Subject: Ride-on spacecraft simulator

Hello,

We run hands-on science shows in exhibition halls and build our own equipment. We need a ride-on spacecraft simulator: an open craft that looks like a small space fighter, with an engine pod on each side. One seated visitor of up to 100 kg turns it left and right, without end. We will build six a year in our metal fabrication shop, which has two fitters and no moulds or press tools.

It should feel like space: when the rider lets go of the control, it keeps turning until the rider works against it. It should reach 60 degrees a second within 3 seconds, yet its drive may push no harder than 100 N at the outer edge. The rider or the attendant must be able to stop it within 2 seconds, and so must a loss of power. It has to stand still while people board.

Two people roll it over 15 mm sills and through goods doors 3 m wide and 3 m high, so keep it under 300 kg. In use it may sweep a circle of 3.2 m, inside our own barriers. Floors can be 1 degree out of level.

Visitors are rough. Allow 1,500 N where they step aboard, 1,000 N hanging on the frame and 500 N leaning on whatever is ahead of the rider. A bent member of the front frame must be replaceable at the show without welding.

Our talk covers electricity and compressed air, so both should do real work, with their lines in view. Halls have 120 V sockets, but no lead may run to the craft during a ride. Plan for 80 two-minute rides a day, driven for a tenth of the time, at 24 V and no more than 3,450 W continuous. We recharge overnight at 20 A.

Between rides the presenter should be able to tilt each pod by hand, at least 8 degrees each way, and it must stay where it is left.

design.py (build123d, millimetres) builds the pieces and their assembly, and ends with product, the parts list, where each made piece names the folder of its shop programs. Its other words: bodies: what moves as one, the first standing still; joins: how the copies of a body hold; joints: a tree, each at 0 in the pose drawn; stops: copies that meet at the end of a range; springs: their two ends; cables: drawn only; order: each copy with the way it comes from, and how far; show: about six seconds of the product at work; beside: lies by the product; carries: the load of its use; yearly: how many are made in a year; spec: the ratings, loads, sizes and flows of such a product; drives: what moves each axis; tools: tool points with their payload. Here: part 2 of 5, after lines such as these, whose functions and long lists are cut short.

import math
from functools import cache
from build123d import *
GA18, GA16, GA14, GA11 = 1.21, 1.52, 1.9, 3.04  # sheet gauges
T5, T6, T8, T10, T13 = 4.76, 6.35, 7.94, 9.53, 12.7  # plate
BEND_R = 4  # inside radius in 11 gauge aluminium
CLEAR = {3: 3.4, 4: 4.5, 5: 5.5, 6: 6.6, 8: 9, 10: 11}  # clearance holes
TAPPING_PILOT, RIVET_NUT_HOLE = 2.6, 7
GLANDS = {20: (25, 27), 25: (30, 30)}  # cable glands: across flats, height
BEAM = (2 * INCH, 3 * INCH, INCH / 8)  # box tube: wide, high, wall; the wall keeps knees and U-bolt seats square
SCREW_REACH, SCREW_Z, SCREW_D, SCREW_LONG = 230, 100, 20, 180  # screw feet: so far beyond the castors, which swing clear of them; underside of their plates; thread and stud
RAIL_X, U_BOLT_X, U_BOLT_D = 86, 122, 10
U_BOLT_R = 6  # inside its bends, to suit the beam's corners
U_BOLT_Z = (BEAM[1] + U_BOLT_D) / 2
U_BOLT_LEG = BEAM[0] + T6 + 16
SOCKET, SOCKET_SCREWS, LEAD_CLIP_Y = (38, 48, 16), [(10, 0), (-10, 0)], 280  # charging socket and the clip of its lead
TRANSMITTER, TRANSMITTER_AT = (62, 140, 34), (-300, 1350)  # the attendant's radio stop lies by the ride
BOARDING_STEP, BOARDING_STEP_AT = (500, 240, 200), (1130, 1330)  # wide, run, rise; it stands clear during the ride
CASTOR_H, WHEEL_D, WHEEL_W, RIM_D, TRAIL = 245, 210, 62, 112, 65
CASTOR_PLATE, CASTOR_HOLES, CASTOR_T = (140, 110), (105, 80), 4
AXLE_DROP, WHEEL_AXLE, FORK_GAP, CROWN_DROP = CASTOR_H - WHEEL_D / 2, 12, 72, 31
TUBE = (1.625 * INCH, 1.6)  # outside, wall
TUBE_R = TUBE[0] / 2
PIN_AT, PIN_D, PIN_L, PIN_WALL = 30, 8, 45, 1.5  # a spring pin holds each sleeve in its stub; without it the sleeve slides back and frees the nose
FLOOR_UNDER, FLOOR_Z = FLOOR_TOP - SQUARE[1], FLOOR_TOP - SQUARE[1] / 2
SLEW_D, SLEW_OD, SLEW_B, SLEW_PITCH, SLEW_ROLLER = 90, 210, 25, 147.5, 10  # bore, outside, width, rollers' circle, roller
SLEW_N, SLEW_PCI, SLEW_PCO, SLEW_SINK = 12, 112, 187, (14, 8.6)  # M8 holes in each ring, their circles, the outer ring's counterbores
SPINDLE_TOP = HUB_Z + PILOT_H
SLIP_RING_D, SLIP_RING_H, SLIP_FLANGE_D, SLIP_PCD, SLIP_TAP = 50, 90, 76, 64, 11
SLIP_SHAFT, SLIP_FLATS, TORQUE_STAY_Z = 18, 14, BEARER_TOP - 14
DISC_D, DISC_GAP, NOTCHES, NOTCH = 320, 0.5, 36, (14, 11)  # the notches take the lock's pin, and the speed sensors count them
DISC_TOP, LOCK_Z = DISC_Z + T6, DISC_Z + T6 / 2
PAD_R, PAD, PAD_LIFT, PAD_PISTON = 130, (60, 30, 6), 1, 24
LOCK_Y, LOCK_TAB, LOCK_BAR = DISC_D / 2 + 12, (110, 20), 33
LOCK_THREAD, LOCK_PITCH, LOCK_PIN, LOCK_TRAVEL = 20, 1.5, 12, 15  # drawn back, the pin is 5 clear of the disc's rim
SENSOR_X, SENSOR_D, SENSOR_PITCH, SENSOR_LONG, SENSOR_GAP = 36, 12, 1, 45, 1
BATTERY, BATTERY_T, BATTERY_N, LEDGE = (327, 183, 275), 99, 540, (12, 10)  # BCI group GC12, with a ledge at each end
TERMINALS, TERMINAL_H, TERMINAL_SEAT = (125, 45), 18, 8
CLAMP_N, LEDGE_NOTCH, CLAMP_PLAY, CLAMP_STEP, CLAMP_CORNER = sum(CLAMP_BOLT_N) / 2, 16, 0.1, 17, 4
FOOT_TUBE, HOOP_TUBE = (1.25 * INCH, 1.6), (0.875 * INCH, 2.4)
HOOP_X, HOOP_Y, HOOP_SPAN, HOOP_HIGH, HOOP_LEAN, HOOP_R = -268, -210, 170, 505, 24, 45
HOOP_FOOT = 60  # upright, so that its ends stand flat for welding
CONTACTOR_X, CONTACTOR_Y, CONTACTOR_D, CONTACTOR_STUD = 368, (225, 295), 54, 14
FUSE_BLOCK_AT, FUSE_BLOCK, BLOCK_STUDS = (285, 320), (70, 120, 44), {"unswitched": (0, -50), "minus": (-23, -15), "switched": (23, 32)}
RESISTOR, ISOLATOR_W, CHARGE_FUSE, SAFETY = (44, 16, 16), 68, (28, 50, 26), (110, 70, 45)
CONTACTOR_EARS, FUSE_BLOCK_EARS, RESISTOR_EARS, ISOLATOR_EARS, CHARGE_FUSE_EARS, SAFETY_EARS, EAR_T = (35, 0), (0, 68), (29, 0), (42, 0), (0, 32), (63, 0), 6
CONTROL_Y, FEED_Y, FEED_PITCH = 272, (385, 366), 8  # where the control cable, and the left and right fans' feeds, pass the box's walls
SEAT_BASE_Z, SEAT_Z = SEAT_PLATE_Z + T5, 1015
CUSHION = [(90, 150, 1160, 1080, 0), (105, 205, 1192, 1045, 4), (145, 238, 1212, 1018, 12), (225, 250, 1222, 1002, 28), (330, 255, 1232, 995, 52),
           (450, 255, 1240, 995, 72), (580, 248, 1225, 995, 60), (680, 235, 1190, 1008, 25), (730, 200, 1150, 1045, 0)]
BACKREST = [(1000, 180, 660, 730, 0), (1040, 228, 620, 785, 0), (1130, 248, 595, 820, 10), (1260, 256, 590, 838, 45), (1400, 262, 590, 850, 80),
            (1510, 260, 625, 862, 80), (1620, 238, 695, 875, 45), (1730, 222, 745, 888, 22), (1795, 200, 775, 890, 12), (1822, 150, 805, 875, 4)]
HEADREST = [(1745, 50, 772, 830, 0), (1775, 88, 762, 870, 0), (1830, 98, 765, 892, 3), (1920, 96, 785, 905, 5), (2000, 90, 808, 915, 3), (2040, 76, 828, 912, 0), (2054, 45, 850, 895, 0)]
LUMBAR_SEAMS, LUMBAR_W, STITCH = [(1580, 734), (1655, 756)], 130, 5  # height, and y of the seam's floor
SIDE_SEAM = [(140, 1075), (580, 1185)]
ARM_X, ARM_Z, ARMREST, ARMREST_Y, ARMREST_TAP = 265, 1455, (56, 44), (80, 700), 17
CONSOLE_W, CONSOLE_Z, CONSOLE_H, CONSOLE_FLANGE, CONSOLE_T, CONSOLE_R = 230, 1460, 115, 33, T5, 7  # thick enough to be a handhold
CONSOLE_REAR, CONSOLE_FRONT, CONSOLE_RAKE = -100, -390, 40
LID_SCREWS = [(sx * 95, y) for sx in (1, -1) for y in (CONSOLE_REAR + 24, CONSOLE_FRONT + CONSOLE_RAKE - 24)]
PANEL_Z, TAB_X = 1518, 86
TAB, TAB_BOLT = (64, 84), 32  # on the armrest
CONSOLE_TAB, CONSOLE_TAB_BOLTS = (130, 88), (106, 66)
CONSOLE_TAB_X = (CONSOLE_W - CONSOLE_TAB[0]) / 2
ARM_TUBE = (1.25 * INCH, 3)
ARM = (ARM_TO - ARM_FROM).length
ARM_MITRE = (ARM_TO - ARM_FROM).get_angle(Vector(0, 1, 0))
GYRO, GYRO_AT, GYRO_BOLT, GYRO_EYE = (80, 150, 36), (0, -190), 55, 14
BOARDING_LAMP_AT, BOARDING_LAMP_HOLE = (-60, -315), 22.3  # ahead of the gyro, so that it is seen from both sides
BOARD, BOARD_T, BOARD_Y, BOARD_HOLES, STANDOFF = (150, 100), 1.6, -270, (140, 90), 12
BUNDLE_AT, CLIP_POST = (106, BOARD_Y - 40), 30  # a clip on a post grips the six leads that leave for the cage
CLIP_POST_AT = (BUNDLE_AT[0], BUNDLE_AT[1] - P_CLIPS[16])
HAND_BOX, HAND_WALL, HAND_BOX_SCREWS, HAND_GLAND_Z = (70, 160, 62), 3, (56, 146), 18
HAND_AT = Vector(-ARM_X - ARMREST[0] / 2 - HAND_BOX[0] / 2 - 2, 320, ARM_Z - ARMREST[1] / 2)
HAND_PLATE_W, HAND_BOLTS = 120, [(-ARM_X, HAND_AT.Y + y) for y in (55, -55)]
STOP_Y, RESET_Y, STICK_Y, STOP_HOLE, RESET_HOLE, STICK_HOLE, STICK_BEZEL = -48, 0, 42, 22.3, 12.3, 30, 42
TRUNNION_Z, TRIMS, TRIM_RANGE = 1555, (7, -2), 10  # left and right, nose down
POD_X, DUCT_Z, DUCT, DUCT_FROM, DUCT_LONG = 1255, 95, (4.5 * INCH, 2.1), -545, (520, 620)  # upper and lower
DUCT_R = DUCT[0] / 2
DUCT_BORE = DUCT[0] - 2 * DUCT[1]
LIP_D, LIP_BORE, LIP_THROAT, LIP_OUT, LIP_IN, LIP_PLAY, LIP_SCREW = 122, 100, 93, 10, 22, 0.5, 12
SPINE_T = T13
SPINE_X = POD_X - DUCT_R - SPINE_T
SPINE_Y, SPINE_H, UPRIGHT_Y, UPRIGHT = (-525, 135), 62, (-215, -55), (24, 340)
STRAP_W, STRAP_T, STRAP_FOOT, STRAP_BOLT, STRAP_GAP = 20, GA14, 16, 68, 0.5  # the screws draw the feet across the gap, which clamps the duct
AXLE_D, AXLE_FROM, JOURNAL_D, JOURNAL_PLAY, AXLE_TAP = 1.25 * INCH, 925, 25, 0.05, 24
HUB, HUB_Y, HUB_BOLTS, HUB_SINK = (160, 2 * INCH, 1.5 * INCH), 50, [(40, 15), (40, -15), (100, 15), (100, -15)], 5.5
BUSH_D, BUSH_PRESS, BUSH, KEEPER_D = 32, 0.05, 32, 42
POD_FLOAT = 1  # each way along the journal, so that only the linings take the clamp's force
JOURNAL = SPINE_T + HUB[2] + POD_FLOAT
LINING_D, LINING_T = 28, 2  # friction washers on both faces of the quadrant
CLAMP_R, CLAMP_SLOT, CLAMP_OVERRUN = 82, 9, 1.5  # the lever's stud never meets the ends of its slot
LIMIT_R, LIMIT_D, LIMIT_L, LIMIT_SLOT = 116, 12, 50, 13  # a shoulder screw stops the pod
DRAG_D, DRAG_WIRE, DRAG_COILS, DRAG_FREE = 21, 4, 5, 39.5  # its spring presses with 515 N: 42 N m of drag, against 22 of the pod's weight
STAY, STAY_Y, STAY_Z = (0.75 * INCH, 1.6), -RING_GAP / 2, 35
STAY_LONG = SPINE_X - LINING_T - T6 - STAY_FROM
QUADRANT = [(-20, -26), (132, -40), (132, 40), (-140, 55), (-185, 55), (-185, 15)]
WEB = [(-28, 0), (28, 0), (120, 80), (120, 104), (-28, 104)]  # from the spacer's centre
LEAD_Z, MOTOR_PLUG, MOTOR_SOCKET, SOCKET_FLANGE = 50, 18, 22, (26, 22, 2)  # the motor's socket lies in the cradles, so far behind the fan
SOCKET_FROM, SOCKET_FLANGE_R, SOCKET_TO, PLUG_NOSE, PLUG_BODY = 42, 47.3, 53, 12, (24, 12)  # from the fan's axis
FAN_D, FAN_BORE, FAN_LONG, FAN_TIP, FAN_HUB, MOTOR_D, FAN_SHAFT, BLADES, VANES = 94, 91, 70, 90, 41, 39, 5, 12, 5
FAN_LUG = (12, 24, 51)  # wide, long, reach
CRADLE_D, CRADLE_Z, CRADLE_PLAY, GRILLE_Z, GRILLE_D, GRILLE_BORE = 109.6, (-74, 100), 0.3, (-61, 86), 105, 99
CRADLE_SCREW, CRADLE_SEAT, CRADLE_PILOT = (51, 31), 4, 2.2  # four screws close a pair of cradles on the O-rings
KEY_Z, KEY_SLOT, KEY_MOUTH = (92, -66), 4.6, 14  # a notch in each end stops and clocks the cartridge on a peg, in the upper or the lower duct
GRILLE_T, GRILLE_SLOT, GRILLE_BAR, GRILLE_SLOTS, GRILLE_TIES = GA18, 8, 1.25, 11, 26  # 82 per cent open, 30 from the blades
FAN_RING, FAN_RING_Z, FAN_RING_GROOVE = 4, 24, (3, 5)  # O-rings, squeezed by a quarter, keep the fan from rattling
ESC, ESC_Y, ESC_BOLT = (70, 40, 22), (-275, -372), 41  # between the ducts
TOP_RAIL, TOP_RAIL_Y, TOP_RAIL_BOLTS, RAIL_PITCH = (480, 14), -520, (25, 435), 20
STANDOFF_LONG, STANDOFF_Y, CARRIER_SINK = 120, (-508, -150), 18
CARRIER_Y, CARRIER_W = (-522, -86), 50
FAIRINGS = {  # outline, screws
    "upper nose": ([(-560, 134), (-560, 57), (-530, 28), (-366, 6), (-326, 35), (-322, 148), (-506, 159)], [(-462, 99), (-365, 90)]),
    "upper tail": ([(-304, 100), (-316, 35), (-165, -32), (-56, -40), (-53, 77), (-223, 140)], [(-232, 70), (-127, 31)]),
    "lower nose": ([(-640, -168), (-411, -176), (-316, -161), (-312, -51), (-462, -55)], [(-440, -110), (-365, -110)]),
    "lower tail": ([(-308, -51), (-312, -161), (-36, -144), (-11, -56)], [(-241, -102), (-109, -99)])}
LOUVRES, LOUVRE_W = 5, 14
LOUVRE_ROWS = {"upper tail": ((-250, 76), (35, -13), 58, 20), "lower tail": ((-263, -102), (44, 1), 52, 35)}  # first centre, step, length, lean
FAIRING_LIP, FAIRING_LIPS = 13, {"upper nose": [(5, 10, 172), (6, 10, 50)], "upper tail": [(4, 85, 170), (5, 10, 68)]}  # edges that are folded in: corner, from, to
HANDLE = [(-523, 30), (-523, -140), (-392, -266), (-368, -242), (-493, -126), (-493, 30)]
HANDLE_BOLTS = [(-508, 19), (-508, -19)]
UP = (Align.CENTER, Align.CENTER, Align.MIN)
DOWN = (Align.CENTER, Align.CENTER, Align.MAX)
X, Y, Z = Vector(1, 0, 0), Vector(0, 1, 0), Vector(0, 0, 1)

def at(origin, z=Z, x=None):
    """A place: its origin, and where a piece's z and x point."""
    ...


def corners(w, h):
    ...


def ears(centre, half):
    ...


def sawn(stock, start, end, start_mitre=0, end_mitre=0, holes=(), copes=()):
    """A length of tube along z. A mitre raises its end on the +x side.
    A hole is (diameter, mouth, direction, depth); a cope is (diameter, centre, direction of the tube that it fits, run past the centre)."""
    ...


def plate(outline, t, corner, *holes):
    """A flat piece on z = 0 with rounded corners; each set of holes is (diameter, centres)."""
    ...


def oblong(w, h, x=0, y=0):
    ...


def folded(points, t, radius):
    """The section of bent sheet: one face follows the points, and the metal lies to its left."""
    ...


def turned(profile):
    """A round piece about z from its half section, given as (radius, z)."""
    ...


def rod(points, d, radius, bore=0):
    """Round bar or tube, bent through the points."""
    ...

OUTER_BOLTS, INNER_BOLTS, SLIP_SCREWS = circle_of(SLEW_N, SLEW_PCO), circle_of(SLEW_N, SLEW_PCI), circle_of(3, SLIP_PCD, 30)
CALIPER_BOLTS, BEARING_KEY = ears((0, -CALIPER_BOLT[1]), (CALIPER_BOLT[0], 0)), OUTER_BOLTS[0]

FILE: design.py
HOOP_LEG = (HOOP_HIGH - HOOP_FOOT) / math.cos(math.radians(HOOP_LEAN))
HOOP_RUN = HOOP_LEG * math.sin(math.radians(HOOP_LEAN))


def make_grab_hoop():
    path = [(0, 0, 0), (0, 0, HOOP_FOOT), (0, HOOP_RUN, HOOP_HIGH), (0, HOOP_RUN + HOOP_SPAN, HOOP_HIGH), (0, HOOP_SPAN, HOOP_FOOT), (0, HOOP_SPAN, 0)]
    return rod(path, HOOP_TUBE[0], HOOP_R, HOOP_TUBE[0] - 2 * HOOP_TUBE[1])


# Console

BOARD_POSTS = [(x, BOARD_Y + y) for x, y in corners(*BOARD_HOLES)]


def make_console():
    top, eaves = CONSOLE_FRONT + CONSOLE_RAKE, CONSOLE_H - CONSOLE_T
    outline = [(top - CONSOLE_FLANGE, eaves), (top, eaves), (CONSOLE_FRONT, 0), (CONSOLE_REAR, 0), (CONSOLE_REAR, eaves), (CONSOLE_REAR + CONSOLE_FLANGE, eaves)]
    with BuildPart() as console:
        extrude(Plane.YZ * folded(outline, CONSOLE_T, CONSOLE_R), amount=CONSOLE_W / 2, both=True)
        with Locations(*[(x, y, CONSOLE_H) for x, y in LID_SCREWS]):
            Cylinder(5 / 2, CONSOLE_T, align=DOWN, mode=Mode.SUBTRACT)
        with Locations(*BOARD_POSTS):  # for clinch standoffs
            Cylinder(4.2 / 2, CONSOLE_T, align=UP, mode=Mode.SUBTRACT)
        with Locations(CLIP_POST_AT):
            Cylinder(CLEAR[5] / 2, CONSOLE_T, align=UP, mode=Mode.SUBTRACT)
        with Locations(*[at((CONSOLE_TAB_X + x, CONSOLE_REAR, PANEL_Z - CONSOLE_Z + z), Y) for x, z in corners(*CONSOLE_TAB_BOLTS)]):
            Cylinder(CLEAR[6] / 2, CONSOLE_T, align=DOWN, mode=Mode.SUBTRACT)
    return console.part


def make_console_lid():
    front, back = CONSOLE_FRONT + CONSOLE_RAKE - CONSOLE_FLANGE, CONSOLE_REAR + CONSOLE_FLANGE
    return plate(oblong(CONSOLE_W + 8, back - front + 4, 0, (front + back) / 2), GA11, 6,
                 (CLEAR[4], LID_SCREWS + ears(GYRO_AT, (0, GYRO_BOLT))), (GYRO_EYE, [GYRO_AT]), (BOARDING_LAMP_HOLE, [BOARDING_LAMP_AT]))


def make_console_arm():
    return sawn(ARM_TUBE, 0, ARM, ARM_MITRE, ARM_MITRE)


def make_console_tab():  # spreads a hand's load over the console's wall; the plain hole vents the arm
    return plate(oblong(*CONSOLE_TAB), T6, 6, (6, corners(*CONSOLE_TAB_BOLTS)), (CLEAR[8], [(TAB_X - CONSOLE_TAB_X, 0)]))


def make_armrest_tab():
    return plate(oblong(*TAB), T6, 6, (CLEAR[8], ears((0, 0), (0, TAB_BOLT))))


def make_control_board():
    return plate(oblong(*BOARD), BOARD_T, 3, (3.2, corners(*BOARD_HOLES)))


def make_hand_box():  # open underneath
    w, long, h = HAND_BOX
    with BuildPart() as box:
        Box(w, long, h, align=UP)
        fillet(box.edges().filter_by(Axis.Z), 7)
        fillet(box.faces().sort_by(Axis.Z)[-1].edges(), 3)
        with BuildSketch():
            RectangleRounded(w - 2 * HAND_WALL, long - 2 * HAND_WALL, 7 - HAND_WALL)
            with Locations(*corners(*HAND_BOX_SCREWS)):  # bosses
                Circle(5, mode=Mode.SUBTRACT)
        extrude(amount=h - HAND_WALL, mode=Mode.SUBTRACT)
        with Locations(*corners(*HAND_BOX_SCREWS)):
            Cylinder(TAPPING_PILOT / 2, 12, align=UP, mode=Mode.SUBTRACT)
        for d, y in ((STOP_HOLE, STOP_Y), (RESET_HOLE, RESET_Y), (STICK_HOLE + 0.3, STICK_Y)):
            with Locations((0, y, h)):
                Hole(d / 2)
        with Locations(at((0, long / 2, HAND_GLAND_Z), Y)):
            Cylinder(20 / 2 + 0.2, HAND_WALL, align=DOWN, mode=Mode.SUBTRACT)
    return box.part


def make_hand_box_plate():  # screwed under the armrest
    outline = oblong(HAND_PLATE_W, HAND_BOX[1], (HAND_PLATE_W - HAND_BOX[0]) / 2)
    return plate(outline, T5, 7, (3.8, corners(*HAND_BOX_SCREWS)), (CLEAR[6], [(x - HAND_AT.X, y - HAND_AT.Y) for x, y in HAND_BOLTS]))


# Pod mounts. x and y of the flat pieces, except the webs, are the pod's y and z.

AXLE_BODY = SPINE_X - AXLE_FROM
JOURNAL_R = (JOURNAL_D - JOURNAL_PLAY) / 2
AXLE_PROFILE = [(AXLE_D / 2, -AXLE_BODY), (AXLE_D / 2, -POD_FLOAT), (JOURNAL_R, -POD_FLOAT), (JOURNAL_R, JOURNAL - 1), (JOURNAL_R - 1, JOURNAL)]


def make_trunnion():
    with BuildPart() as axle:
        add(turned([(0, -AXLE_BODY), *AXLE_PROFILE, (0, JOURNAL)]))
        with Locations((0, 0, JOURNAL)):
            Cylinder(8 / 2, AXLE_TAP - 4, align=DOWN, mode=Mode.SUBTRACT)
            Cylinder(6.8 / 2, AXLE_TAP, align=DOWN, mode=Mode.SUBTRACT)
    return axle.part


def make_trunnion_web():
    with BuildPart() as web:
        add(plate(WEB, T5, 1.5))
        Cylinder(TUBE_R, 3 * T5, mode=Mode.SUBTRACT)
    return web.part


STAY_COPES = [(TUBE[0], (0, 0, 0), Vector(math.sin(math.radians(60)), 0, -math.cos(math.radians(60))), 1.5 * TUBE[0])]


def make_pod_stay():
    return sawn(STAY, 12, STAY_LONG, copes=STAY_COPES)


def make_quadrant():  # the lever clamps through the inner slot, and the outer slot's ends stop the pod
    play = math.degrees((LIMIT_SLOT - LIMIT_D) / 2 / LIMIT_R)
    with BuildPart() as quadrant:
        add(plate(QUADRANT, T6, 12, (AXLE_D + 0.25, [(0, 0)]), (CLEAR[6], [(STAY_Y, STAY_Z)])))
        with BuildSketch():
            for radius, swing, wide in ((CLAMP_R, TRIM_RANGE + CLAMP_OVERRUN, CLAMP_SLOT), (LIMIT_R, TRIM_RANGE - play, LIMIT_SLOT)):
                with BuildLine(mode=Mode.PRIVATE) as line:
                    CenterArc((0, 0), radius, -swing, 2 * swing)
                SlotArc(line.edges()[0], wide)
        extrude(amount=T6, mode=Mode.SUBTRACT)
    return quadrant.part


STRAP_SCREWS = [(y, s * DUCT_Z + e * STRAP_BOLT) for y in UPRIGHT_Y for s in (1, -1) for e in (1, -1)]
DUCT_PEGS = [(y, s * DUCT_Z) for y in UPRIGHT_Y for s in (1, -1)]  # screws in the spine, whose tips stand in the ducts and take a hand's load in shear
ESC_SCREWS = [p for y in ESC_Y for p in ears((y, 0), (ESC_BOLT, 0))]


def make_pod_spine():
    with BuildPart() as spine:
        with BuildSketch() as sketch:
            with Locations((sum(SPINE_Y) / 2, 0)):
                Rectangle(SPINE_Y[1] - SPINE_Y[0], SPINE_H)
            with Locations(*[(y, 0) for y in UPRIGHT_Y]):
                Rectangle(*UPRIGHT)
            fillet(sketch.vertices(), 8)
            for d, centres in ((JOURNAL_D + 1, [(0, 0)]), (CLEAR[8], [(CLAMP_R, 0)]), (10, [(LIMIT_R, 0)]), (8, [(y, 0) for y in STANDOFF_Y]),
                               (5, STRAP_SCREWS + HUB_BOLTS + HANDLE_BOLTS), (4, ESC_SCREWS + DUCT_PEGS)):
                with Locations(*centres):
                    Circle(d / 2, mode=Mode.SUBTRACT)
        extrude(amount=SPINE_T)
    return spine.part


def make_pod_hub():  # bore 32 H7 for the bush
    with BuildPart() as hub:
        with Locations((HUB_Y, 0, 0)):
            Box(*HUB, align=UP)
        with Locations((0, 0, HUB[2])):
            CounterSinkHole(BUSH_D / 2, BUSH_D / 2 + 0.5, counter_sink_angle=90)
        with Locations((CLAMP_R, 0, HUB[2])):
            Hole(8 / 2)
        with Locations((LIMIT_R, 0, HUB[2])):  # room for the limit screw's tip
            Hole(CLEAR[10] / 2)
        with Locations(*[(y, z, HUB[2]) for y, z in HUB_BOLTS]):
            CounterBoreHole(CLEAR[5] / 2, 5, HUB_SINK)
    return hub.part


def make_trunnion_washer():
    return turned([(CLEAR[8] / 2, 0), (KEEPER_D / 2, 0), (KEEPER_D / 2, GA11), (CLEAR[8] / 2, GA11)])


WASHER = {8: (8.4, 24, 2), 12: (13, 24, 2.5)}  # bore, outside, thickness
LINED = T6 + 2 * LINING_T  # the quadrant with both linings
DRAG_FITTED = LIMIT_L - LINED - 2 * WASHER[12][2]


def make_drag_spring():  # as fitted
    return turned([(DRAG_D / 2 - DRAG_WIRE, 0), (DRAG_D / 2, 0), (DRAG_D / 2, DRAG_FITTED), (DRAG_D / 2 - DRAG_WIRE, DRAG_FITTED)])


# Pods. A duct runs along z from its front end, and +y points at the other duct.

STRAP_AT = [y - DUCT_FROM for y in UPRIGHT_Y]
LEAD_AT = (STRAP_AT[0] - KEY_Z[0] + LEAD_Z, STRAP_AT[0] + KEY_Z[1] - LEAD_Z)  # upper and lower differ, so a reversed cartridge takes neither screws nor plug
LINER_AT = [(LIP_SCREW, lead, long - LIP_SCREW) for lead, long in zip(LEAD_AT, DUCT_LONG)]  # tapping screws hold front lip, cradles and rear lip


def duct_holes(k):
    """For the motor's plug, the pegs and tapping screws, and the rail's threads; alike on both sides, so that a duct serves either pod."""
    sides = [(CLEAR[4], z) for z in STRAP_AT] + [(3.8, z) for z in LINER_AT[k]]
    return ([(MOTOR_PLUG + 2, (0, DUCT_R, LEAD_AT[k]), -Y, 10)] + [(d, (s * DUCT_R, 0, z), -X * s, 10) for s in (1, -1) for d, z in sides]
            + [(4, (0, -DUCT_R, TOP_RAIL_Y - DUCT_FROM + y), Y, 10) for y in TOP_RAIL_BOLTS])


def make_upper_duct():
    return sawn(DUCT, 0, DUCT_LONG[0], holes=duct_holes(0))


def make_lower_duct():
    return sawn(DUCT, 0, DUCT_LONG[1], holes=duct_holes(1))


def make_duct_lip():  # z = 0 is the duct's end
    spigot = (DUCT_BORE - LIP_PLAY) / 2
    with BuildPart() as lip:
        with BuildSketch(Plane.XZ) as sketch:
            Polygon((LIP_BORE / 2, -LIP_OUT), (LIP_D / 2, -LIP_OUT), (LIP_D / 2, 0), (spigot, 0), (spigot, LIP_IN - 1), (spigot - 1, LIP_IN), (spigot - 3.5, LIP_IN),
                    (LIP_THROAT / 2, LIP_SCREW + 4), (LIP_THROAT / 2, LIP_SCREW - 4), (LIP_BORE / 2, 0), align=None)
            chamfer(sketch.vertices().group_by(Axis.Y)[0], 2.5)
        revolve(axis=Axis.Z)
        with Locations(at((0, 0, LIP_SCREW), X)):
            Cylinder(TAPPING_PILOT / 2, LIP_D, mode=Mode.SUBTRACT)
    return lip.part


def make_duct_strap():  # z = 0 is the spine's face, and the duct runs along y
    inner, outer = DUCT_R, DUCT_R + STRAP_T
    with BuildPart() as strap:
        with BuildSketch(Plane.XZ):
            with Locations((0, DUCT_R)):
                Circle(outer)
                Circle(inner, mode=Mode.SUBTRACT)
                Rectangle(3 * outer, 2 * outer, align=(Align.CENTER, Align.MAX), mode=Mode.SUBTRACT)
            add(folded([(inner, DUCT_R), (inner, STRAP_GAP), (outer + STRAP_FOOT, STRAP_GAP)], STRAP_T, STRAP_T))
            add(folded([(-outer - STRAP_FOOT, STRAP_GAP), (-inner, STRAP_GAP), (-inner, DUCT_R)], STRAP_T, STRAP_T))
        extrude(amount=STRAP_W / 2, both=True)
        with Locations(*ears((0, 0), (STRAP_BOLT, 0))):
            Hole(CLEAR[5] / 2)
    return strap.part


def make_fan_cradle():  # two halves hold a fan, its grilles and its socket; air flows along +z
    (start, end), outer, seat, half = CRADLE_Z, CRADLE_D / 2, FAN_D / 2 + CRADLE_PLAY / 2, FAN_LONG / 2 + CRADLE_PLAY / 2
    mouth, (y, z), (wide, long, thick) = GRILLE_BORE / 2, CRADLE_SCREW, SOCKET_FLANGE
    with BuildPart() as cradle:
        with BuildSketch(Plane.XZ):
            Polygon((outer - 1.5, start), (outer, start + 4), (outer, end - 4), (outer - 1.5, end), (mouth, end), (mouth, GRILLE_Z[1] - 4), (FAN_BORE / 2, LEAD_Z + 12), (FAN_BORE / 2, half),
                    (seat, half), (seat, -half), (FAN_BORE / 2, -half), (mouth, GRILLE_Z[0] + 9), (mouth, start), align=None)
        revolve(axis=Axis.Z)
        split(bisect_by=Plane.YZ)
        with Locations(*[(0, 0, z + GRILLE_T / 2) for z in GRILLE_Z]):
            Cylinder(GRILLE_D / 2 + CRADLE_PLAY, GRILLE_T + CRADLE_PLAY, mode=Mode.SUBTRACT)
        with Locations((0, 0, FAN_RING_Z), (0, 0, -FAN_RING_Z)):
            Cylinder(FAN_D / 2 + FAN_RING_GROOVE[0], FAN_RING_GROOVE[1], mode=Mode.SUBTRACT)
        Box(FAN_LUG[0] + CRADLE_PLAY, 2 * FAN_LUG[2] + 2 * CRADLE_PLAY, FAN_LUG[1] + 1, mode=Mode.SUBTRACT)
        with Locations(at((0, 0, LEAD_Z), Y)):  # the socket's seat
            Cylinder((MOTOR_SOCKET + CRADLE_PLAY) / 2, 2 * CRADLE_D, mode=Mode.SUBTRACT)
        with Locations(*[(0, s * (SOCKET_FLANGE_R + thick / 2), LEAD_Z) for s in (1, -1)]):
            Box(wide + CRADLE_PLAY, thick + CRADLE_PLAY, long + 2 * CRADLE_PLAY, mode=Mode.SUBTRACT)
        with Locations(at((0, 0, LEAD_Z), X)):
            Cylinder(TAPPING_PILOT / 2, CRADLE_D, align=UP, mode=Mode.SUBTRACT)
        with Locations(*[at((0, y, e * z), X) for e in (1, -1)]):  # screws pass one edge and bite in the other
            Cylinder(3.2 / 2, outer, align=UP, mode=Mode.SUBTRACT)
            with Locations((0, 0, CRADLE_SEAT)):
                Cylinder(6 / 2, outer, align=UP, mode=Mode.SUBTRACT)
        with Locations(*[at((0, -y, e * z), X) for e in (1, -1)]):
            Cylinder(CRADLE_PILOT / 2, 12, align=UP, mode=Mode.SUBTRACT)
        with BuildSketch(Plane.YZ):  # the notches for the peg
            for key, rim, e in zip(KEY_Z, (end, start), (1, -1)):
                side = [(KEY_SLOT / 2, key - e * KEY_SLOT / 2), (KEY_SLOT / 2, key + e), (KEY_MOUTH / 2, rim + e)]
                Polygon(*(side + [(-a, b) for a, b in side[::-1]])[::e], align=None)
        extrude(amount=CRADLE_D, dir=X, mode=Mode.SUBTRACT)
    return cradle.part


def make_fan_grille():
    with BuildPart() as grille:
        with BuildSketch(mode=Mode.PRIVATE) as slots:
            with GridLocations(GRILLE_SLOT + GRILLE_BAR, 1, GRILLE_SLOTS, 1):
                Rectangle(GRILLE_SLOT, GRILLE_D)
            Circle(GRILLE_BORE / 2, mode=Mode.INTERSECT)
            with GridLocations(1, GRILLE_TIES, 1, 3):
                Rectangle(GRILLE_D, GRILLE_BAR, mode=Mode.SUBTRACT)
        Cylinder(GRILLE_D / 2, GRILLE_T, align=UP)
        extrude(slots.sketch, amount=GRILLE_T, mode=Mode.SUBTRACT)
    return grille.part


def make_top_rail():  # stands on edge, clear of the straps; its screws end flush with the duct's bore, and take 1 N m and thread locker
    long, high = TOP_RAIL
    with BuildPart() as rail:
        with BuildSketch():
            Rectangle(long, high, align=(Align.MIN, Align.MIN))
            with Locations((long / 2, high)), GridLocations(RAIL_PITCH, 1, round(long / RAIL_PITCH) - 6, 1):
                Rectangle(RAIL_PITCH / 2, 8, mode=Mode.SUBTRACT)
            with Locations(*[(y - TOP_RAIL_Y, 0) for y in UPRIGHT_Y]):
                Rectangle(STRAP_W + 10, 6, mode=Mode.SUBTRACT)
        extrude(amount=T10)
        with Locations(*[at((y, 0, T10 / 2), Y) for y in TOP_RAIL_BOLTS]):
            Cylinder(CLEAR[4] / 2, high, align=UP, mode=Mode.SUBTRACT)
    return rail.part


FAIRING_SCREWS = [p for _, screws in FAIRINGS.values() for p in screws]


def make_fairing_carrier():
    with BuildPart() as carrier:
        with BuildSketch() as sketch:
            with Locations((sum(CARRIER_Y) / 2, 0)):
                Rectangle(CARRIER_Y[1] - CARRIER_Y[0], CARRIER_W)
            for y, z in FAIRING_SCREWS:
                with Locations((y, z / 2)):
                    Rectangle(22, abs(z) + 22)
            fillet(sketch.vertices(), 5)
            with Locations(*FAIRING_SCREWS):
                Circle(4 / 2, mode=Mode.SUBTRACT)
        extrude(amount=T6)
        with Locations(*[(y, 0, T6) for y in STANDOFF_Y]):
            CounterSinkHole(CLEAR[8] / 2, CARRIER_SINK / 2, counter_sink_angle=90)
    return carrier.part


def fairing(name):
    outline, screws = FAIRINGS[name]
    with BuildPart() as panel:
        add(plate(outline, GA11, 8, (CLEAR[4], screws)))
        if name in LOUVRE_ROWS:
            first, step, long, lean = LOUVRE_ROWS[name]
            with BuildSketch():
                with Locations(*[Vector(first) + Vector(step) * k for k in range(LOUVRES)]):
                    RectangleRounded(LOUVRE_W, long, 2, rotation=-lean)
            extrude(amount=GA11, mode=Mode.SUBTRACT)
        for k, start, end in FAIRING_LIPS.get(name, ()):
            corner, land = Vector(outline[k]), GA11 + BEND_R + 1
            along = (Vector(outline[(k + 1) % len(outline)]) - corner).normalized()
            inward = Z.cross(along)
            lip = folded([(0, GA11), (-land, GA11), (-land, -FAIRING_LIP)], GA11, BEND_R)
            extrude(Plane(corner + along * start, x_dir=inward, z_dir=inward.cross(Z)) * lip, amount=end - start, dir=along)
    return panel.part


def make_upper_nose_fairing():
    return fairing("upper nose")


def make_upper_tail_fairing():
    return fairing("upper tail")


def make_lower_nose_fairing():
    return fairing("lower nose")


def make_lower_tail_fairing():
    return fairing("lower tail")


def make_trim_handle():
    return plate(HANDLE, T8, 8, (CLEAR[5], HANDLE_BOLTS))


# Catalogue units, to their data sheets

def make_bearing_outer_ring():
    p, h, middle = SLEW_PITCH / 2 + 0.25, SLEW_ROLLER * 0.707, SLEW_B / 2
    with BuildPart() as ring:
        add(turned([(p, 0), (SLEW_OD / 2, 0), (SLEW_OD / 2, SLEW_B), (p, SLEW_B), (p, middle + h), (p + h, middle), (p, middle - h)]))  # the V is the rollers' track
        chamfer(ring.edges().filter_by(GeomType.CIRCLE).group_by(SortBy.RADIUS)[-1], SLEW_B * 0.05)
        with Locations(*[(x, y, SLEW_B) for x, y in OUTER_BOLTS]):
            CounterBoreHole(CLEAR[8] / 2, SLEW_SINK[0] / 2, SLEW_SINK[1])
    return ring.part


def make_bearing_inner_ring():  # the row of crossed rollers is drawn as one ridge
    p, h, middle = SLEW_PITCH / 2, SLEW_ROLLER * 0.707, SLEW_B / 2
    with BuildPart() as ring:
        add(turned([(SLEW_D / 2, 0), (p - 0.25, 0), (p - 0.25, middle - h), (p, middle - h), (p + h, middle), (p, middle + h), (p - 0.25, middle + h), (p - 0.25, SLEW_B), (SLEW_D / 2, SLEW_B)]))
        chamfer(ring.edges().filter_by(GeomType.CIRCLE).group_by(SortBy.RADIUS)[0], SLEW_B * 0.05)
        with Locations(*INNER_BOLTS):
            Hole(8 / 2)
    return ring.part


LIMIT_M, LIMIT_B, LIMIT_NECK, LIMIT_HEAD = 10, 16, (7.9, 3), (18, 8, 6)  # ISO 7379: thread, its length, its neck; head across, high and its key


def make_limit_screw():
    r, neck, (head, high, key) = LIMIT_D / 2, LIMIT_NECK[0] / 2, LIMIT_HEAD
    with BuildPart() as piece:
        add(turned([(0, -LIMIT_B), (LIMIT_M / 2 - 0.9, -LIMIT_B), (LIMIT_M / 2, 0.9 - LIMIT_B), (LIMIT_M / 2, -LIMIT_NECK[1]), (neck, -LIMIT_NECK[1]), (neck, 0), (r - 0.3, 0), (r, 0.3),
                    (r, LIMIT_L), (head / 2, LIMIT_L), (head / 2, LIMIT_L + high - 0.7), (head / 2 - 0.7, LIMIT_L + high), (0, LIMIT_L + high)]))
        with BuildSketch(Plane.XY.offset(LIMIT_L + high)):
            RegularPolygon(key / 2, 6, major_radius=False)
        extrude(amount=-0.6 * high, mode=Mode.SUBTRACT)
    return piece.part


def make_splice_pin():  # ISO 8752, as pressed in
    with BuildPart() as pin:
        Cylinder(PIN_D / 2, PIN_L)
        chamfer(pin.edges().filter_by(GeomType.CIRCLE), 0.7)
        Cylinder(PIN_D / 2 - PIN_WALL, PIN_L, mode=Mode.SUBTRACT)
        Box(PIN_D, 1, PIN_L, align=(Align.MIN, Align.CENTER, Align.CENTER), mode=Mode.SUBTRACT)
    return pin.part


GLAND_THREAD, GLAND_NUT = 8, 6  # lengths behind the wall's outer face


def gland(d, bore, holes):  # body, seal and dome nut are drawn as one
    flats, high = GLANDS[d]
    with BuildPart() as body:
        with BuildSketch():
            RegularPolygon(flats / 2, 6, major_radius=False)
        extrude(amount=0.6 * high)
        add(turned([(0, -GLAND_THREAD), (d / 2 - 0.7, -GLAND_THREAD), (d / 2, 0.7 - GLAND_THREAD), (d / 2, 0), (0.48 * flats, 0), (0.48 * flats, 0.8 * high), (0.38 * flats, high), (0, high)]))
        with Locations(*holes):
            Hole(bore / 2)
    return body.part


def make_cable_gland():
    return gland(20, 13, [(0, 0)])


def make_feed_gland():
    return gland(25, 6.6, corners(FEED_PITCH, FEED_PITCH))


def make_cable_gland_nut():
    return ring_nut(20, GLANDS[20][0], GLAND_NUT)


def make_feed_gland_nut():
    return ring_nut(25, GLANDS[25][0], GLAND_NUT)


STOP_D = 22  # threaded body in the hole
STOP_COLLAR = 29.5  # collar diameter
STOP_COLLAR_H = 11  # collar height
STOP_HEAD = 40  # mushroom head diameter
STOP_HEAD_H = 19  # head height
STOP_RISE = 39  # head's top above the panel
STOP_TRAVEL = 5  # travel to the latch
STOP_PANEL = 2  # panel thickness that it is drawn for
STOP_MAX_PANEL = 5  # thickest panel
STOP_NUT = 29  # fixing ring diameter
STOP_NUT_H = 6  # fixing ring height
STOP_DEEP = 47  # depth behind the panel's front
STOP_BLOCK_W = 10  # width of one contact block
STOP_BLOCK_L = 38  # length of the contact blocks
STOP_BLOCKS = 2  # contact blocks side by side
STOP_SCREW = 5.5  # head of a terminal screw, turned from behind


def make_stop_body():
    with BuildPart() as body:
        Cylinder(STOP_COLLAR / 2, STOP_COLLAR_H, align=(Align.CENTER, Align.CENTER, Align.MIN))
        fillet(body.edges().group_by(Axis.Z)[-1], 1.2)
        Cylinder(STOP_D / 2, STOP_MAX_PANEL + STOP_NUT_H + 2, rotation=(180, 0, 0), align=(Align.CENTER, Align.CENTER, Align.MIN))
        with Locations((0, 0, STOP_COLLAR_H)):
            Cylinder(0.41 * STOP_D + 0.15, 2 * STOP_TRAVEL + 2, mode=Mode.SUBTRACT)  # the head's stem slides here
    return body.part


def make_stop_head():
    with BuildPart() as head:
        with Locations((0, 0, STOP_RISE - STOP_HEAD_H / 2)):
            Cylinder(STOP_HEAD / 2, STOP_HEAD_H)
        fillet(head.edges().group_by(Axis.Z)[-1], 0.5 * STOP_HEAD_H)
        fillet(head.edges().group_by(Axis.Z)[0], 1.5)
        with Locations((0, 0, STOP_COLLAR_H - 0.8)):
            Cylinder(0.41 * STOP_D, STOP_RISE - STOP_COLLAR_H - 2, align=(Align.CENTER, Align.CENTER, Align.MIN))
        with BuildSketch(Plane.XY.offset(STOP_RISE)):  # arrows that show the way to turn
            for a in (0, 120, 240):
                SlotArc(CenterArc((0, 0), 0.19 * STOP_HEAD, a, 60), 0.035 * STOP_HEAD)
                with Locations(Location((0.19 * STOP_HEAD * math.cos(math.radians(a)), 0.19 * STOP_HEAD * math.sin(math.radians(a)), 0), (0, 0, a + 30))):
                    RegularPolygon(0.07 * STOP_HEAD, 3)
        extrude(amount=-0.7, mode=Mode.SUBTRACT)
    return head.part


def make_stop_nut():
    with BuildPart() as nut:
        with Locations((0, 0, -STOP_PANEL - STOP_NUT_H / 2)):
            Cylinder(STOP_NUT / 2, STOP_NUT_H)
            with PolarLocations(STOP_NUT / 2, 12):
                Cylinder(0.05 * STOP_NUT, STOP_NUT_H, mode=Mode.SUBTRACT)
            Cylinder(STOP_D / 2, STOP_NUT_H, mode=Mode.SUBTRACT)
    return nut.part


def make_stop_contacts():
    top = -STOP_MAX_PANEL - STOP_NUT_H - 2
    with BuildPart() as contacts:
        with Locations((0, 0, top - 3)):
            Box(STOP_COLLAR, STOP_COLLAR, 6)  # coupling on the body's end
        fillet(contacts.edges().filter_by(Axis.Z), 2)
        with Locations((0, 0, (top - 6 - STOP_DEEP) / 2)):
            with GridLocations(STOP_BLOCK_W, 0, STOP_BLOCKS, 1):
                Box(STOP_BLOCK_W - 0.3, STOP_BLOCK_L, STOP_DEEP + top - 6)
        with GridLocations(STOP_BLOCK_W, STOP_BLOCK_L, STOP_BLOCKS, 2):
            with Locations((0, 0, 8 - STOP_DEEP)):
                Box(4.5, 12, 4.5, mode=Mode.SUBTRACT)  # the wire goes in at the block's end
        with GridLocations(STOP_BLOCK_W, STOP_BLOCK_L - 10, STOP_BLOCKS, 2):
            with Locations((0, 0, -STOP_DEEP)):
                Cylinder(STOP_SCREW / 2 + 0.5, 6, mode=Mode.SUBTRACT)
            with Locations((0, 0, 2.2 - STOP_DEEP)):
                Cylinder(STOP_SCREW / 2, 2.4)  # terminal screw, sunk
            with Locations((0, 0, 1 - STOP_DEEP)):
                Box(STOP_SCREW, 1, 1.6, mode=Mode.SUBTRACT)
    return contacts.part


RIVET_NUT_D = 5  # thread
RIVET_NUT_BODY = 6.9  # body diameter
RIVET_NUT_HEAD = 10  # head diameter
RIVET_NUT_HT = 1  # head thickness
RIVET_NUT_L = 13  # whole length before setting
RIVET_NUT_TL = 5.5  # threaded length, at the far end
RIVET_NUT_NECK = 5.6  # bore of the thin-walled neck

def make_rivet_nut():
    with BuildPart() as nut:
        Cylinder(RIVET_NUT_HEAD / 2, RIVET_NUT_HT, align=(Align.CENTER, Align.CENTER, Align.MIN))
        Cylinder(RIVET_NUT_BODY / 2, RIVET_NUT_L - RIVET_NUT_HT, align=(Align.CENTER, Align.CENTER, Align.MAX))
        chamfer(nut.faces().sort_by(Axis.Z)[0].edges(), 0.4)
        with Locations((0, 0, (RIVET_NUT_HT - RIVET_NUT_L) / 2 - 0.3)):
            with PolarLocations(RIVET_NUT_BODY / 2, 24):  # straight knurl
                Box(0.3, 0.06 * RIVET_NUT_BODY, RIVET_NUT_L - RIVET_NUT_HT - 0.6, mode=Mode.SUBTRACT)
        Cylinder(RIVET_NUT_D / 2, 3 * RIVET_NUT_L, mode=Mode.SUBTRACT)
        with Locations((0, 0, RIVET_NUT_HT - RIVET_NUT_L + RIVET_NUT_TL)):  # the neck that folds
            Cylinder(RIVET_NUT_NECK / 2, RIVET_NUT_L, align=(Align.CENTER, Align.CENTER, Align.MIN), mode=Mode.SUBTRACT)
    return nut.part


CLIP_POST_M = 5  # thread, major diameter
CLIP_POST_AF = 8  # width across flats
CLIP_POST_DEPTH = 12  # thread depth from each end


def make_clip_post():
    up = (Align.CENTER, Align.CENTER, Align.MIN)
    with BuildPart() as standoff:
        Cylinder(0.59 * CLIP_POST_AF, CLIP_POST, align=up)
        chamfer(standoff.edges().filter_by(GeomType.CIRCLE), 0.08 * CLIP_POST_AF)  # turned ends, which cut the hexagon's corners
        with BuildSketch():
            RegularPolygon(CLIP_POST_AF / 2, 6, major_radius=False, rotation=30)
        extrude(amount=CLIP_POST, mode=Mode.INTERSECT)
        with Locations((0, 0, 0), (0, 0, CLIP_POST - CLIP_POST_DEPTH)):
            Cylinder(CLIP_POST_M / 2, CLIP_POST_DEPTH, align=up, mode=Mode.SUBTRACT)  # threads, at their major diameter
    return standoff.part


LEVER_L = 63  # lever length, from the axis to the tip
LEVER_D = 8  # thread diameter
LEVER_STUD = 40  # stud length below the seat
LEVER_HUB = 18.5  # hub diameter
LEVER_COLLAR = 13  # diameter of the insert's seat
LEVER_SEAT = 6  # height of the insert below the hub
LEVER_HH = 26  # height of the hub's top over the seat
LEVER_H = 39  # height of the lever's tip over the seat
LEVER_LIFT = 3.5  # lift that frees the teeth


def make_lever_stud():
    low = Align.CENTER, Align.CENTER, Align.MIN
    with BuildPart() as insert:
        Cylinder(LEVER_COLLAR / 2, LEVER_SEAT, align=low)
        chamfer(insert.edges().group_by(Axis.Z)[0], 0.5)
        Cylinder(0.31 * LEVER_HUB, LEVER_SEAT + 0.3 * LEVER_HH, align=low)  # toothed part, inside the hub
        with Locations((0, 0, LEVER_SEAT)):
            Cylinder(0.12 * LEVER_HUB, 0.95 * LEVER_HH - LEVER_SEAT, align=low)  # screw that holds the lever
        with Locations((0, 0, 0.88 * LEVER_HH)):
            Cylinder(0.23 * LEVER_HUB, 0.1 * LEVER_HH, align=low)
        with Locations((0, 0, 0.98 * LEVER_HH)):
            Box(0.5 * LEVER_HUB, 0.07 * LEVER_HUB, 0.1 * LEVER_HH, mode=Mode.SUBTRACT)  # screwdriver slot
        with Locations((0, 0, -LEVER_STUD)):
            Cone(0.4 * LEVER_D, LEVER_D / 2, 0.1 * LEVER_D, align=low)
        with Locations((0, 0, 0.1 * LEVER_D - LEVER_STUD)):
            Cylinder(LEVER_D / 2, LEVER_STUD - 0.1 * LEVER_D, align=low)
    return insert.part


def make_lever_handle():
    low = Align.CENTER, Align.CENTER, Align.MIN
    with BuildPart() as lever:
        # the arm: ovals from the hub up to the tip
        for x, z, w, h in [(0, 0.7 * LEVER_HH, 0.62, 0.5), (0.3 * LEVER_L, 0.86 * LEVER_HH, 0.54, 0.42), (0.65 * LEVER_L, LEVER_H - 0.42 * LEVER_HUB, 0.64, 0.44), (LEVER_L, LEVER_H - 0.2 * LEVER_HUB, 0.68, 0.4)]:
            with BuildSketch(Plane((x, 0, z), x_dir=(0, 1, 0), z_dir=(1, 0, 0))):
                Ellipse(w * LEVER_HUB / 2, h * LEVER_HUB / 2)
        loft()
        fillet(lever.edges().group_by(Axis.X)[-1], 0.1 * LEVER_HUB)
        with Locations((0, 0, LEVER_SEAT)):
            Cone(LEVER_HUB / 2, 0.44 * LEVER_HUB, LEVER_HH - LEVER_SEAT, align=low)
        fillet(lever.edges().filter_by(GeomType.CIRCLE).group_by(Axis.Z)[-1], 0.08 * LEVER_HUB)
        with Locations((0, 0, LEVER_SEAT)):
            Cylinder(0.31 * LEVER_HUB + 0.1, 0.3 * LEVER_HH + 0.3, align=low, mode=Mode.SUBTRACT)
        Cylinder(0.12 * LEVER_HUB + 0.1, LEVER_HH, align=low, mode=Mode.SUBTRACT)
        with Locations((0, 0, 0.88 * LEVER_HH - LEVER_LIFT - 2.5)):  # room for the lift, the pressed spring and the screw's head
            Cylinder(0.23 * LEVER_HUB + 0.15, LEVER_HH, align=low, mode=Mode.SUBTRACT)
    return lever.part


# Other bought units

def make_u_bolt():  # M10, square, round the beam; its legs point along +z
    back, tip = -(BEAM[0] + U_BOLT_D) / 2, U_BOLT_LEG - BEAM[0] / 2
    return rod([(0, U_BOLT_Z, tip), (0, U_BOLT_Z, back), (0, -U_BOLT_Z, back), (0, -U_BOLT_Z, tip)], U_BOLT_D, U_BOLT_D / 2 + U_BOLT_R)


RACE_D, RACE_SPLIT, KING_PIN = 86, 17, 24


def make_castor_plate():
    with BuildPart() as top:
        with Locations((0, 0, -CASTOR_T)):
            add(plate(oblong(*CASTOR_PLATE), CASTOR_T, 10, (CLEAR[10], corners(*CASTOR_HOLES))))
        Cylinder(RACE_D / 2, RACE_SPLIT, align=DOWN)
        Cylinder(KING_PIN / 2, CROWN_DROP, align=DOWN)
    return top.part


def make_castor_fork():  # the wheel trails at +x
    leg = 4
    with BuildPart() as fork:
        with Locations((0, 0, -RACE_SPLIT)):
            Cylinder(RACE_D / 2 - 2, CROWN_DROP - RACE_SPLIT, align=DOWN)
            Cylinder(KING_PIN / 2 + 0.03, CROWN_DROP - RACE_SPLIT, align=DOWN, mode=Mode.SUBTRACT)
        with Locations((0, 0, -CROWN_DROP)):
            Box(80, FORK_GAP + 2 * leg, 3, align=DOWN)
        for y in (FORK_GAP / 2 + leg, -FORK_GAP / 2):
            with BuildSketch(Plane.XZ.offset(-y)):
                Polygon((-40, -CROWN_DROP), (TRAIL - 13, -AXLE_DROP - 10), (TRAIL + 16, -AXLE_DROP + 3), (40, -CROWN_DROP), align=None)
                with Locations((TRAIL, -AXLE_DROP)):
                    Circle(17)
            extrude(amount=leg)
        with Locations(at((TRAIL, 0, -AXLE_DROP), Y)):
            Cylinder(WHEEL_AXLE / 2, FORK_GAP + 36)
        with BuildSketch(Plane.XZ):  # axle nuts
            with Locations((TRAIL, -AXLE_DROP)):
                RegularPolygon(11, 6)
        nuts = extrude(amount=FORK_GAP / 2 + leg + 9, both=True, mode=Mode.PRIVATE)
        add(nuts - Box(400, FORK_GAP, 600, mode=Mode.PRIVATE))
        with Locations(Pos(TRAIL, FORK_GAP / 2 + leg + 9, -AXLE_DROP + 14) * Rot(0, 15, 0)):  # side brake pedal, drawn fixed
            Box(110, 22, 3)
            Box(30, 6, 22, align=(Align.CENTER, Align.MAX, Align.MAX))
    return fork.part


def make_castor_hub():
    r, bore, half = RIM_D / 2, WHEEL_AXLE / 2 + 0.03, FORK_GAP / 2 - 0.2
    side = [(bore, half), (17, half), (17, 12), (r - 14, 8), (r - 8, 22), (r, 25)]
    with BuildPart() as hub:
        add(turned(side + [(x, -z) for x, z in side[::-1]]))
        with PolarLocations(30, 4):
            Cylinder(6, 34)
    return hub.part


def make_castor_tyre():
    r, w = WHEEL_D / 2, WHEEL_W / 2
    with BuildPart() as tyre:
        with BuildSketch(Plane.XZ) as sketch:
            Polygon((RIM_D / 2, -24), (RIM_D / 2 + 18, -w), (r, -w), (r, w), (RIM_D / 2 + 18, w), (RIM_D / 2, 24), align=None)
            fillet(sketch.vertices().group_by(Axis.X)[-1], 18)
            with Locations((r, -8), (r, 8)):
                Rectangle(6, 3, mode=Mode.SUBTRACT)
        revolve(axis=Axis.Z)
    return tyre.part


SCREW_NUT = (30, 10)  # across flats, height


def make_screw_foot():  # swivelling pad, stud and lock nut are drawn as one; z = 0 is the floor
    r, (flats, high) = SCREW_D / 2, SCREW_NUT
    with BuildPart() as foot:
        add(turned([(0, 0), (40, 0), (40, 6), (14, 16), (14, 26), (r, 26), (r, SCREW_LONG - 2), (r - 2, SCREW_LONG), (0, SCREW_LONG)]))
        with BuildSketch(Plane.XY.offset(SCREW_Z - high)):
            RegularPolygon(flats / 2, 6, major_radius=False)
        extrude(amount=high)
    return foot.part


def make_boarding_step():  # two treads between two cheeks
    w, run, rise = BOARDING_STEP
    with BuildPart() as step:
        for k in (1, 2):
            with Locations((0, (k - 1.5) * run, k * rise)):
                Box(w, run, 30, align=DOWN)
        for x in (w / 2 - 3, -w / 2):
            with BuildSketch(Plane.YZ.offset(x)):
                Polygon((-run, 0), (run, 0), (run, 2 * rise), (0, 2 * rise), (0, rise), (-run, rise), align=None)
            extrude(amount=3, dir=X)
    return step.part


def make_charging_socket():  # keyed two-pole housing
    with BuildPart() as socket:
        Box(*SOCKET, align=UP)
        with Locations((0, SOCKET[1] / 2, SOCKET[2] / 2)):
            Box(30, 24, 10, mode=Mode.SUBTRACT)
        with Locations(*SOCKET_SCREWS):
            Hole(CLEAR[4] / 2)
    return socket.part


def make_radio_transmitter():
    with BuildPart() as unit:
        Box(*TRANSMITTER, align=UP)
        fillet(unit.edges().filter_by(Axis.Z), 12)
        with Locations((0, 30, TRANSMITTER[2])):  # its mushroom button, drawn fixed
            add(turned([(0, 0), (10, 0), (10, 10), (18, 10), (18, 16), (12, 22), (0, 22)]))
        with Locations(at((18, TRANSMITTER[1] / 2, TRANSMITTER[2] / 2), Y)):  # aerial
            Cylinder(5, 50, align=UP)
    return unit.part


SLIP_FLANGE_T, SLIP_CAP, SLIP_END = 3, 28, TORQUE_STAY_Z - 10 - SPINDLE_TOP


def make_slip_ring_rotor():  # the drum hangs in the spindle and turns with it; z = 0 is the flange's seat
    with BuildPart() as rotor:
        add(turned([(0, -SLIP_RING_H), (SLIP_RING_D / 2 - 1, -SLIP_RING_H), (SLIP_RING_D / 2, 1 - SLIP_RING_H), (SLIP_RING_D / 2, SLIP_CAP), (0, SLIP_CAP)]))
        Cylinder(SLIP_FLANGE_D / 2, SLIP_FLANGE_T, align=UP)
        Cylinder(SLIP_SHAFT / 2 + 0.03, SLIP_RING_H, align=DOWN, mode=Mode.SUBTRACT)
        with Locations((0, 0, -SLIP_RING_H / 2)):
            Cylinder(SLIP_SHAFT / 2 + 3.1, 4.1, mode=Mode.SUBTRACT)
        with Locations(*SLIP_SCREWS):
            Hole(CLEAR[4] / 2)
    return rotor.part


def make_slip_ring_stator():  # the shaft stands still in the torque stay
    with BuildPart() as stator:
        add(turned([(0, SLIP_END), (SLIP_SHAFT / 2 - 1, SLIP_END), (SLIP_SHAFT / 2, SLIP_END + 1), (SLIP_SHAFT / 2, -1), (0, -1)]))
        with Locations((0, 0, -SLIP_RING_H / 2)):  # the collar that keeps it in
            Cylinder(SLIP_SHAFT / 2 + 3, 4)
        with Locations(*[(s * SLIP_FLATS, 0, SLIP_END) for s in (1, -1)]):
            Box(SLIP_FLATS, SLIP_SHAFT, 22, align=UP, mode=Mode.SUBTRACT)
    return stator.part


CALIPER_TOP, CALIPER_JAW, CALIPER_BACK, CHAMBER = FLOOR_UNDER - DISC_TOP, 11, 195, (40, 40)
CHAMBER_Z = CALIPER_TOP - CHAMBER[0] / 2 - 1


def make_caliper_body():  # origin on the yaw axis, level with the disc's top; it floats 2 mm each way inside its mount
    w, deep, lining = PAD
    nose = PAD_R - deep / 2 - 3
    with BuildPart() as body:
        with Locations((0, -nose, CALIPER_TOP)):
            Box(w + 20, CALIPER_BACK - nose, CALIPER_TOP + T6 + lining + CALIPER_JAW, align=(Align.CENTER, Align.MAX, Align.MAX))
        fillet(body.edges().filter_by(Axis.Z), 6)
        with Locations((0, 0, lining + PAD_LIFT)):
            Box(2 * w, DISC_D + 10, 2 * lining + T6 + PAD_LIFT + 0.2, align=DOWN, mode=Mode.SUBTRACT)
        with Locations((0, -PAD_R, -T6 - 0.2)):
            Box(*PAD, align=DOWN)
        with Locations((0, -PAD_R, 0)):
            Cylinder(PAD_PISTON / 2 + 0.03, CALIPER_TOP - 3, align=UP, mode=Mode.SUBTRACT)
        with Locations(at((0, -CALIPER_BACK, CHAMBER_Z), -Y)):  # spring and air cylinder, which work the pad through a wedge
            Cylinder(CHAMBER[0] / 2, CHAMBER[1], align=UP)
        with Locations(*[(x, y, CALIPER_TOP) for x, y in CALIPER_BOLTS]):
            Hole(10 / 2, 24)
    return body.part


def make_caliper_pad():
    with BuildPart() as pad:
        with Locations((0, -PAD_R, 0)):
            Box(*PAD, align=UP)
            Cylinder(PAD_PISTON / 2, CALIPER_TOP - 3 - PAD_LIFT, align=UP)
    return pad.part


LOCK_NOSE, LOCK_OUT, LOCK_HEX, LOCK_BARREL, LOCK_PISTON = 15, 16, (24, 8), (32, 45), (25, 6)


def make_lock_body():  # z points away from the disc, from the seat of its hexagon
    with BuildPart() as body:
        Cylinder(LOCK_THREAD / 2, LOCK_NOSE, align=DOWN)
        chamfer(body.edges().group_by(Axis.Z)[0], 0.6 * LOCK_PITCH)
        with BuildSketch():
            RegularPolygon(LOCK_HEX[0] / 2, 6, major_radius=False)
        extrude(amount=LOCK_HEX[1])
        with Locations((0, 0, LOCK_HEX[1])):
            Cylinder(LOCK_BARREL[0] / 2, LOCK_BARREL[1], align=UP)
        with Locations((0, 0, 2 * LOCK_HEX[1])):
            Cylinder(LOCK_PISTON[0] / 2 + 0.03, LOCK_PISTON[1] + LOCK_TRAVEL, align=UP, mode=Mode.SUBTRACT)
            Cylinder(LOCK_PIN / 2 + 0.03, 4 * LOCK_NOSE, align=DOWN, mode=Mode.SUBTRACT)
    return body.part


def make_lock_pin():
    r, tip, piston = LOCK_PIN / 2, -LOCK_NOSE - LOCK_OUT, 2 * LOCK_HEX[1]
    return turned([(0, tip), (r - 1.5, tip), (r, tip + 1.5), (r, piston), (LOCK_PISTON[0] / 2, piston), (LOCK_PISTON[0] / 2, piston + LOCK_PISTON[1]), (0, piston + LOCK_PISTON[1])])


SENSOR_Y = math.sqrt((DISC_D / 2 + SENSOR_GAP) ** 2 - (SENSOR_X - SENSOR_D / 2) ** 2)  # screwed in until a feeler gauge fills the gap between its inner edge and a tooth
SENSOR_FACE = SENSOR_Y - LOCK_Y - T10  # from the block's outer face


def make_speed_sensor():
    r = SENSOR_D / 2
    return turned([(0, SENSOR_FACE), (r - 0.6, SENSOR_FACE), (r, SENSOR_FACE + 0.6), (r, SENSOR_FACE + SENSOR_LONG), (0, SENSOR_FACE + SENSOR_LONG)])


def make_battery():  # x across, y along
    long, wide, high = BATTERY
    with BuildPart() as battery:
        Box(wide, long, high, align=UP)
        fillet(battery.edges().filter_by(Axis.Z), 6)
        Box(wide - 12, long + 2 * LEDGE[0], LEDGE[1], align=UP)
        with Locations(*corners(2 * (BATTERY_N - CLAMP_N), long + LEDGE[0])):
            Box(LEDGE_NOTCH, *LEDGE, align=UP, mode=Mode.SUBTRACT)
        with Locations((0, 0, high - 24)):  # the lid's seam
            Box(wide + 2, long + 2, 3, mode=Mode.SUBTRACT)
            Box(wide - 4, long - 4, 3)
        for end in (1, -1):  # ribbed ends
            with Locations(at((0, end * long / 2, high - 92), Y * end, X)), GridLocations(32, 30, 5, 4):
                Box(26, 24, 10, mode=Mode.SUBTRACT)
        with Locations(*[(TERMINALS[1], e * TERMINALS[0], high) for e in (1, -1)]):  # M8 studs
            Cylinder(11, TERMINAL_SEAT, align=UP)
            Cylinder(4, TERMINAL_H, align=UP)
    return battery.part


TERMINAL_Z = TERMINAL_H - 4.5  # the cable's height over the lid


def make_terminal_boot():  # pushed over the minus stud and its lug; the cable leaves along x
    with BuildPart() as boot:
        Cylinder(13.5, TERMINAL_H + 5, align=UP)
        fillet(boot.edges().group_by(Axis.Z)[-1], 2)
        with Locations(at((0, 0, TERMINAL_Z), X)):
            Cylinder(8, 30, align=UP)
            Cylinder(6, 30, align=UP, mode=Mode.SUBTRACT)
        Cylinder(10.7, TERMINAL_H + 2, align=UP, mode=Mode.SUBTRACT)
    return boot.part


MAIN_FUSE = (56, 28, 26)


def make_main_fuse():  # bolted on the plus stud, under its own cap; the cable leaves along x
    long, wide, high = MAIN_FUSE
    with BuildPart() as fuse:
        with Locations((-wide / 2, 0, 1)):
            Box(long, wide, high, align=(Align.MIN, Align.CENTER, Align.MIN))
        fillet(fuse.edges().filter_by(Axis.Z), 6)
        Cylinder(11.5, TERMINAL_SEAT, align=UP, mode=Mode.SUBTRACT)
        Cylinder(8 / 2, TERMINAL_H + 2, align=UP, mode=Mode.SUBTRACT)
    return fuse.part


def eared(half, wide):
    """The foot of a unit that two M4 screws hold."""
    return plate(oblong(2 * half[0] + 14 if half[0] else wide, 2 * half[1] + 14 if half[1] else wide), EAR_T, 5, (CLEAR[4], ears((0, 0), half)))


STUD_H = 70


def make_contactor():
    with BuildPart() as unit:
        add(eared(CONTACTOR_EARS, 30))
        Cylinder(CONTACTOR_D / 2, 58, align=UP)
        with Locations(*ears((0, 0), (0, CONTACTOR_STUD))):
            Cylinder(6, STUD_H, align=UP)
    return unit.part


def make_fuse_block():
    with BuildPart() as unit:
        add(eared(FUSE_BLOCK_EARS, 40))
        Box(*FUSE_BLOCK, align=UP)
        with Locations(*BLOCK_STUDS.values()):
            Cylinder(6, STUD_H, align=UP)
    return unit.part


def boxed(size, half):
    """A plain unit on its two ears."""
    with BuildPart() as unit:
        Box(*size, align=UP)
        chamfer(unit.faces().sort_by(Axis.Z)[-1].edges(), 2)
        add(eared(half, min(size[:2])))
    return unit.part


def make_precharge_resistor():
    return boxed(RESISTOR, RESISTOR_EARS)


def make_charge_fuse():
    return boxed(CHARGE_FUSE, CHARGE_FUSE_EARS)


def make_safety_controller():
    return boxed(SAFETY, SAFETY_EARS)


ISOLATOR_H = 52


def make_isolator_body():
    with BuildPart() as unit:
        add(eared(ISOLATOR_EARS, 40))
        Box(ISOLATOR_W, ISOLATOR_W, ISOLATOR_H, align=UP)
        with Locations((0, 0, ISOLATOR_H)):
            Hole(6.03, 20)
        with Locations((0, 0, ISOLATOR_H - 17.5)):
            Cylinder(10.1, 3.2, mode=Mode.SUBTRACT)
    return unit.part


def make_isolator_knob():
    with BuildPart() as knob:
        with Locations((0, 0, ISOLATOR_H)):
            Cylinder(6, 19, align=DOWN)
            Cylinder(24, 6, align=UP)
            Box(12, 48, 24, align=UP)
        with Locations((0, 0, ISOLATOR_H - 17.5)):  # the collar that keeps it in
            Cylinder(10, 3)
    return knob.part


def padded(rows, point):
    """A smooth cushion through its sections; point turns (across, station, depth) into a place."""
    wires = []
    for station, half, face, back, hollow in rows:
        points = []
        for k in range(24):
            c, s = math.cos(k * math.pi / 12), math.sin(k * math.pi / 12)
            across_, deep = math.copysign(abs(c) ** 0.65, c), math.copysign(abs(s) ** 0.65, s)
            dip = hollow * max(0, 1 - (across_ / 0.86) ** 4) ** 2 if s > 0 else 0
            points.append(point(half * across_, station, (face + back) / 2 + (face - back) / 2 * deep + math.copysign(dip, back - face)))
        wires.append(Wire([Edge.make_spline(points, periodic=True, parameters=list(range(25)))]))
    return Solid.make_loft(wires)


def make_seat():  # high-back seat with headrest and armrests, drawn where it stands
    (y0, z0), (y1, z1) = SIDE_SEAM
    with BuildPart() as seams:
        with BuildSketch(Plane.YZ):
            Polygon((y0, z0), (y1, z1), (y1, z1 + STITCH), (y0, z0 + STITCH), align=None)
        extrude(amount=300, both=True)
        add(padded(CUSHION, lambda x, y, z: Vector(0.98 * x, y, z + 0.01 * (z0 - z))), mode=Mode.SUBTRACT)
        Box(400, 2000, 3000, mode=Mode.SUBTRACT)
    with BuildPart() as seat:
        add(padded(CUSHION, lambda x, y, z: Vector(x, y, z)))
        add(seams.part, mode=Mode.SUBTRACT)
        add(padded(BACKREST, lambda x, z, y: Vector(x, y, z)))
        with Locations(*[(0, y, z) for z, y in LUMBAR_SEAMS]):
            Box(LUMBAR_W, 40, STITCH, align=(Align.CENTER, Align.MAX, Align.CENTER), mode=Mode.SUBTRACT)
        add(padded(HEADREST, lambda x, z, y: Vector(x, y, z)))
        with BuildPart() as arms:
            with Locations(*[(s * ARM_X, sum(ARMREST_Y) / 2, ARM_Z) for s in (1, -1)]):
                Box(ARMREST[0], ARMREST_Y[1] - ARMREST_Y[0], ARMREST[1])
            fillet(arms.edges().filter_by(Axis.Y), 15)
        with Locations((ARM_X, ARMREST_Y[0], ARM_Z)):  # mount for a controller
            Box(TAB[0] - 20, 20, TAB[1], align=(Align.CENTER, Align.MIN, Align.CENTER))
        with Locations(*[at((ARM_X, ARMREST_Y[0], ARM_Z + s * TAB_BOLT), Y) for s in (1, -1)]):
            Cylinder(8 / 2, ARMREST_TAP, align=UP, mode=Mode.SUBTRACT)
        with Locations(*[(x, y, HAND_AT.Z) for x, y in HAND_BOLTS]):
            Cylinder(6 / 2, ARMREST_TAP, align=UP, mode=Mode.SUBTRACT)
        with Locations((0, 0, SEAT_Z)):  # the flat pan
            Box(600, 1320, 100, align=DOWN, mode=Mode.SUBTRACT)
    return seat.part
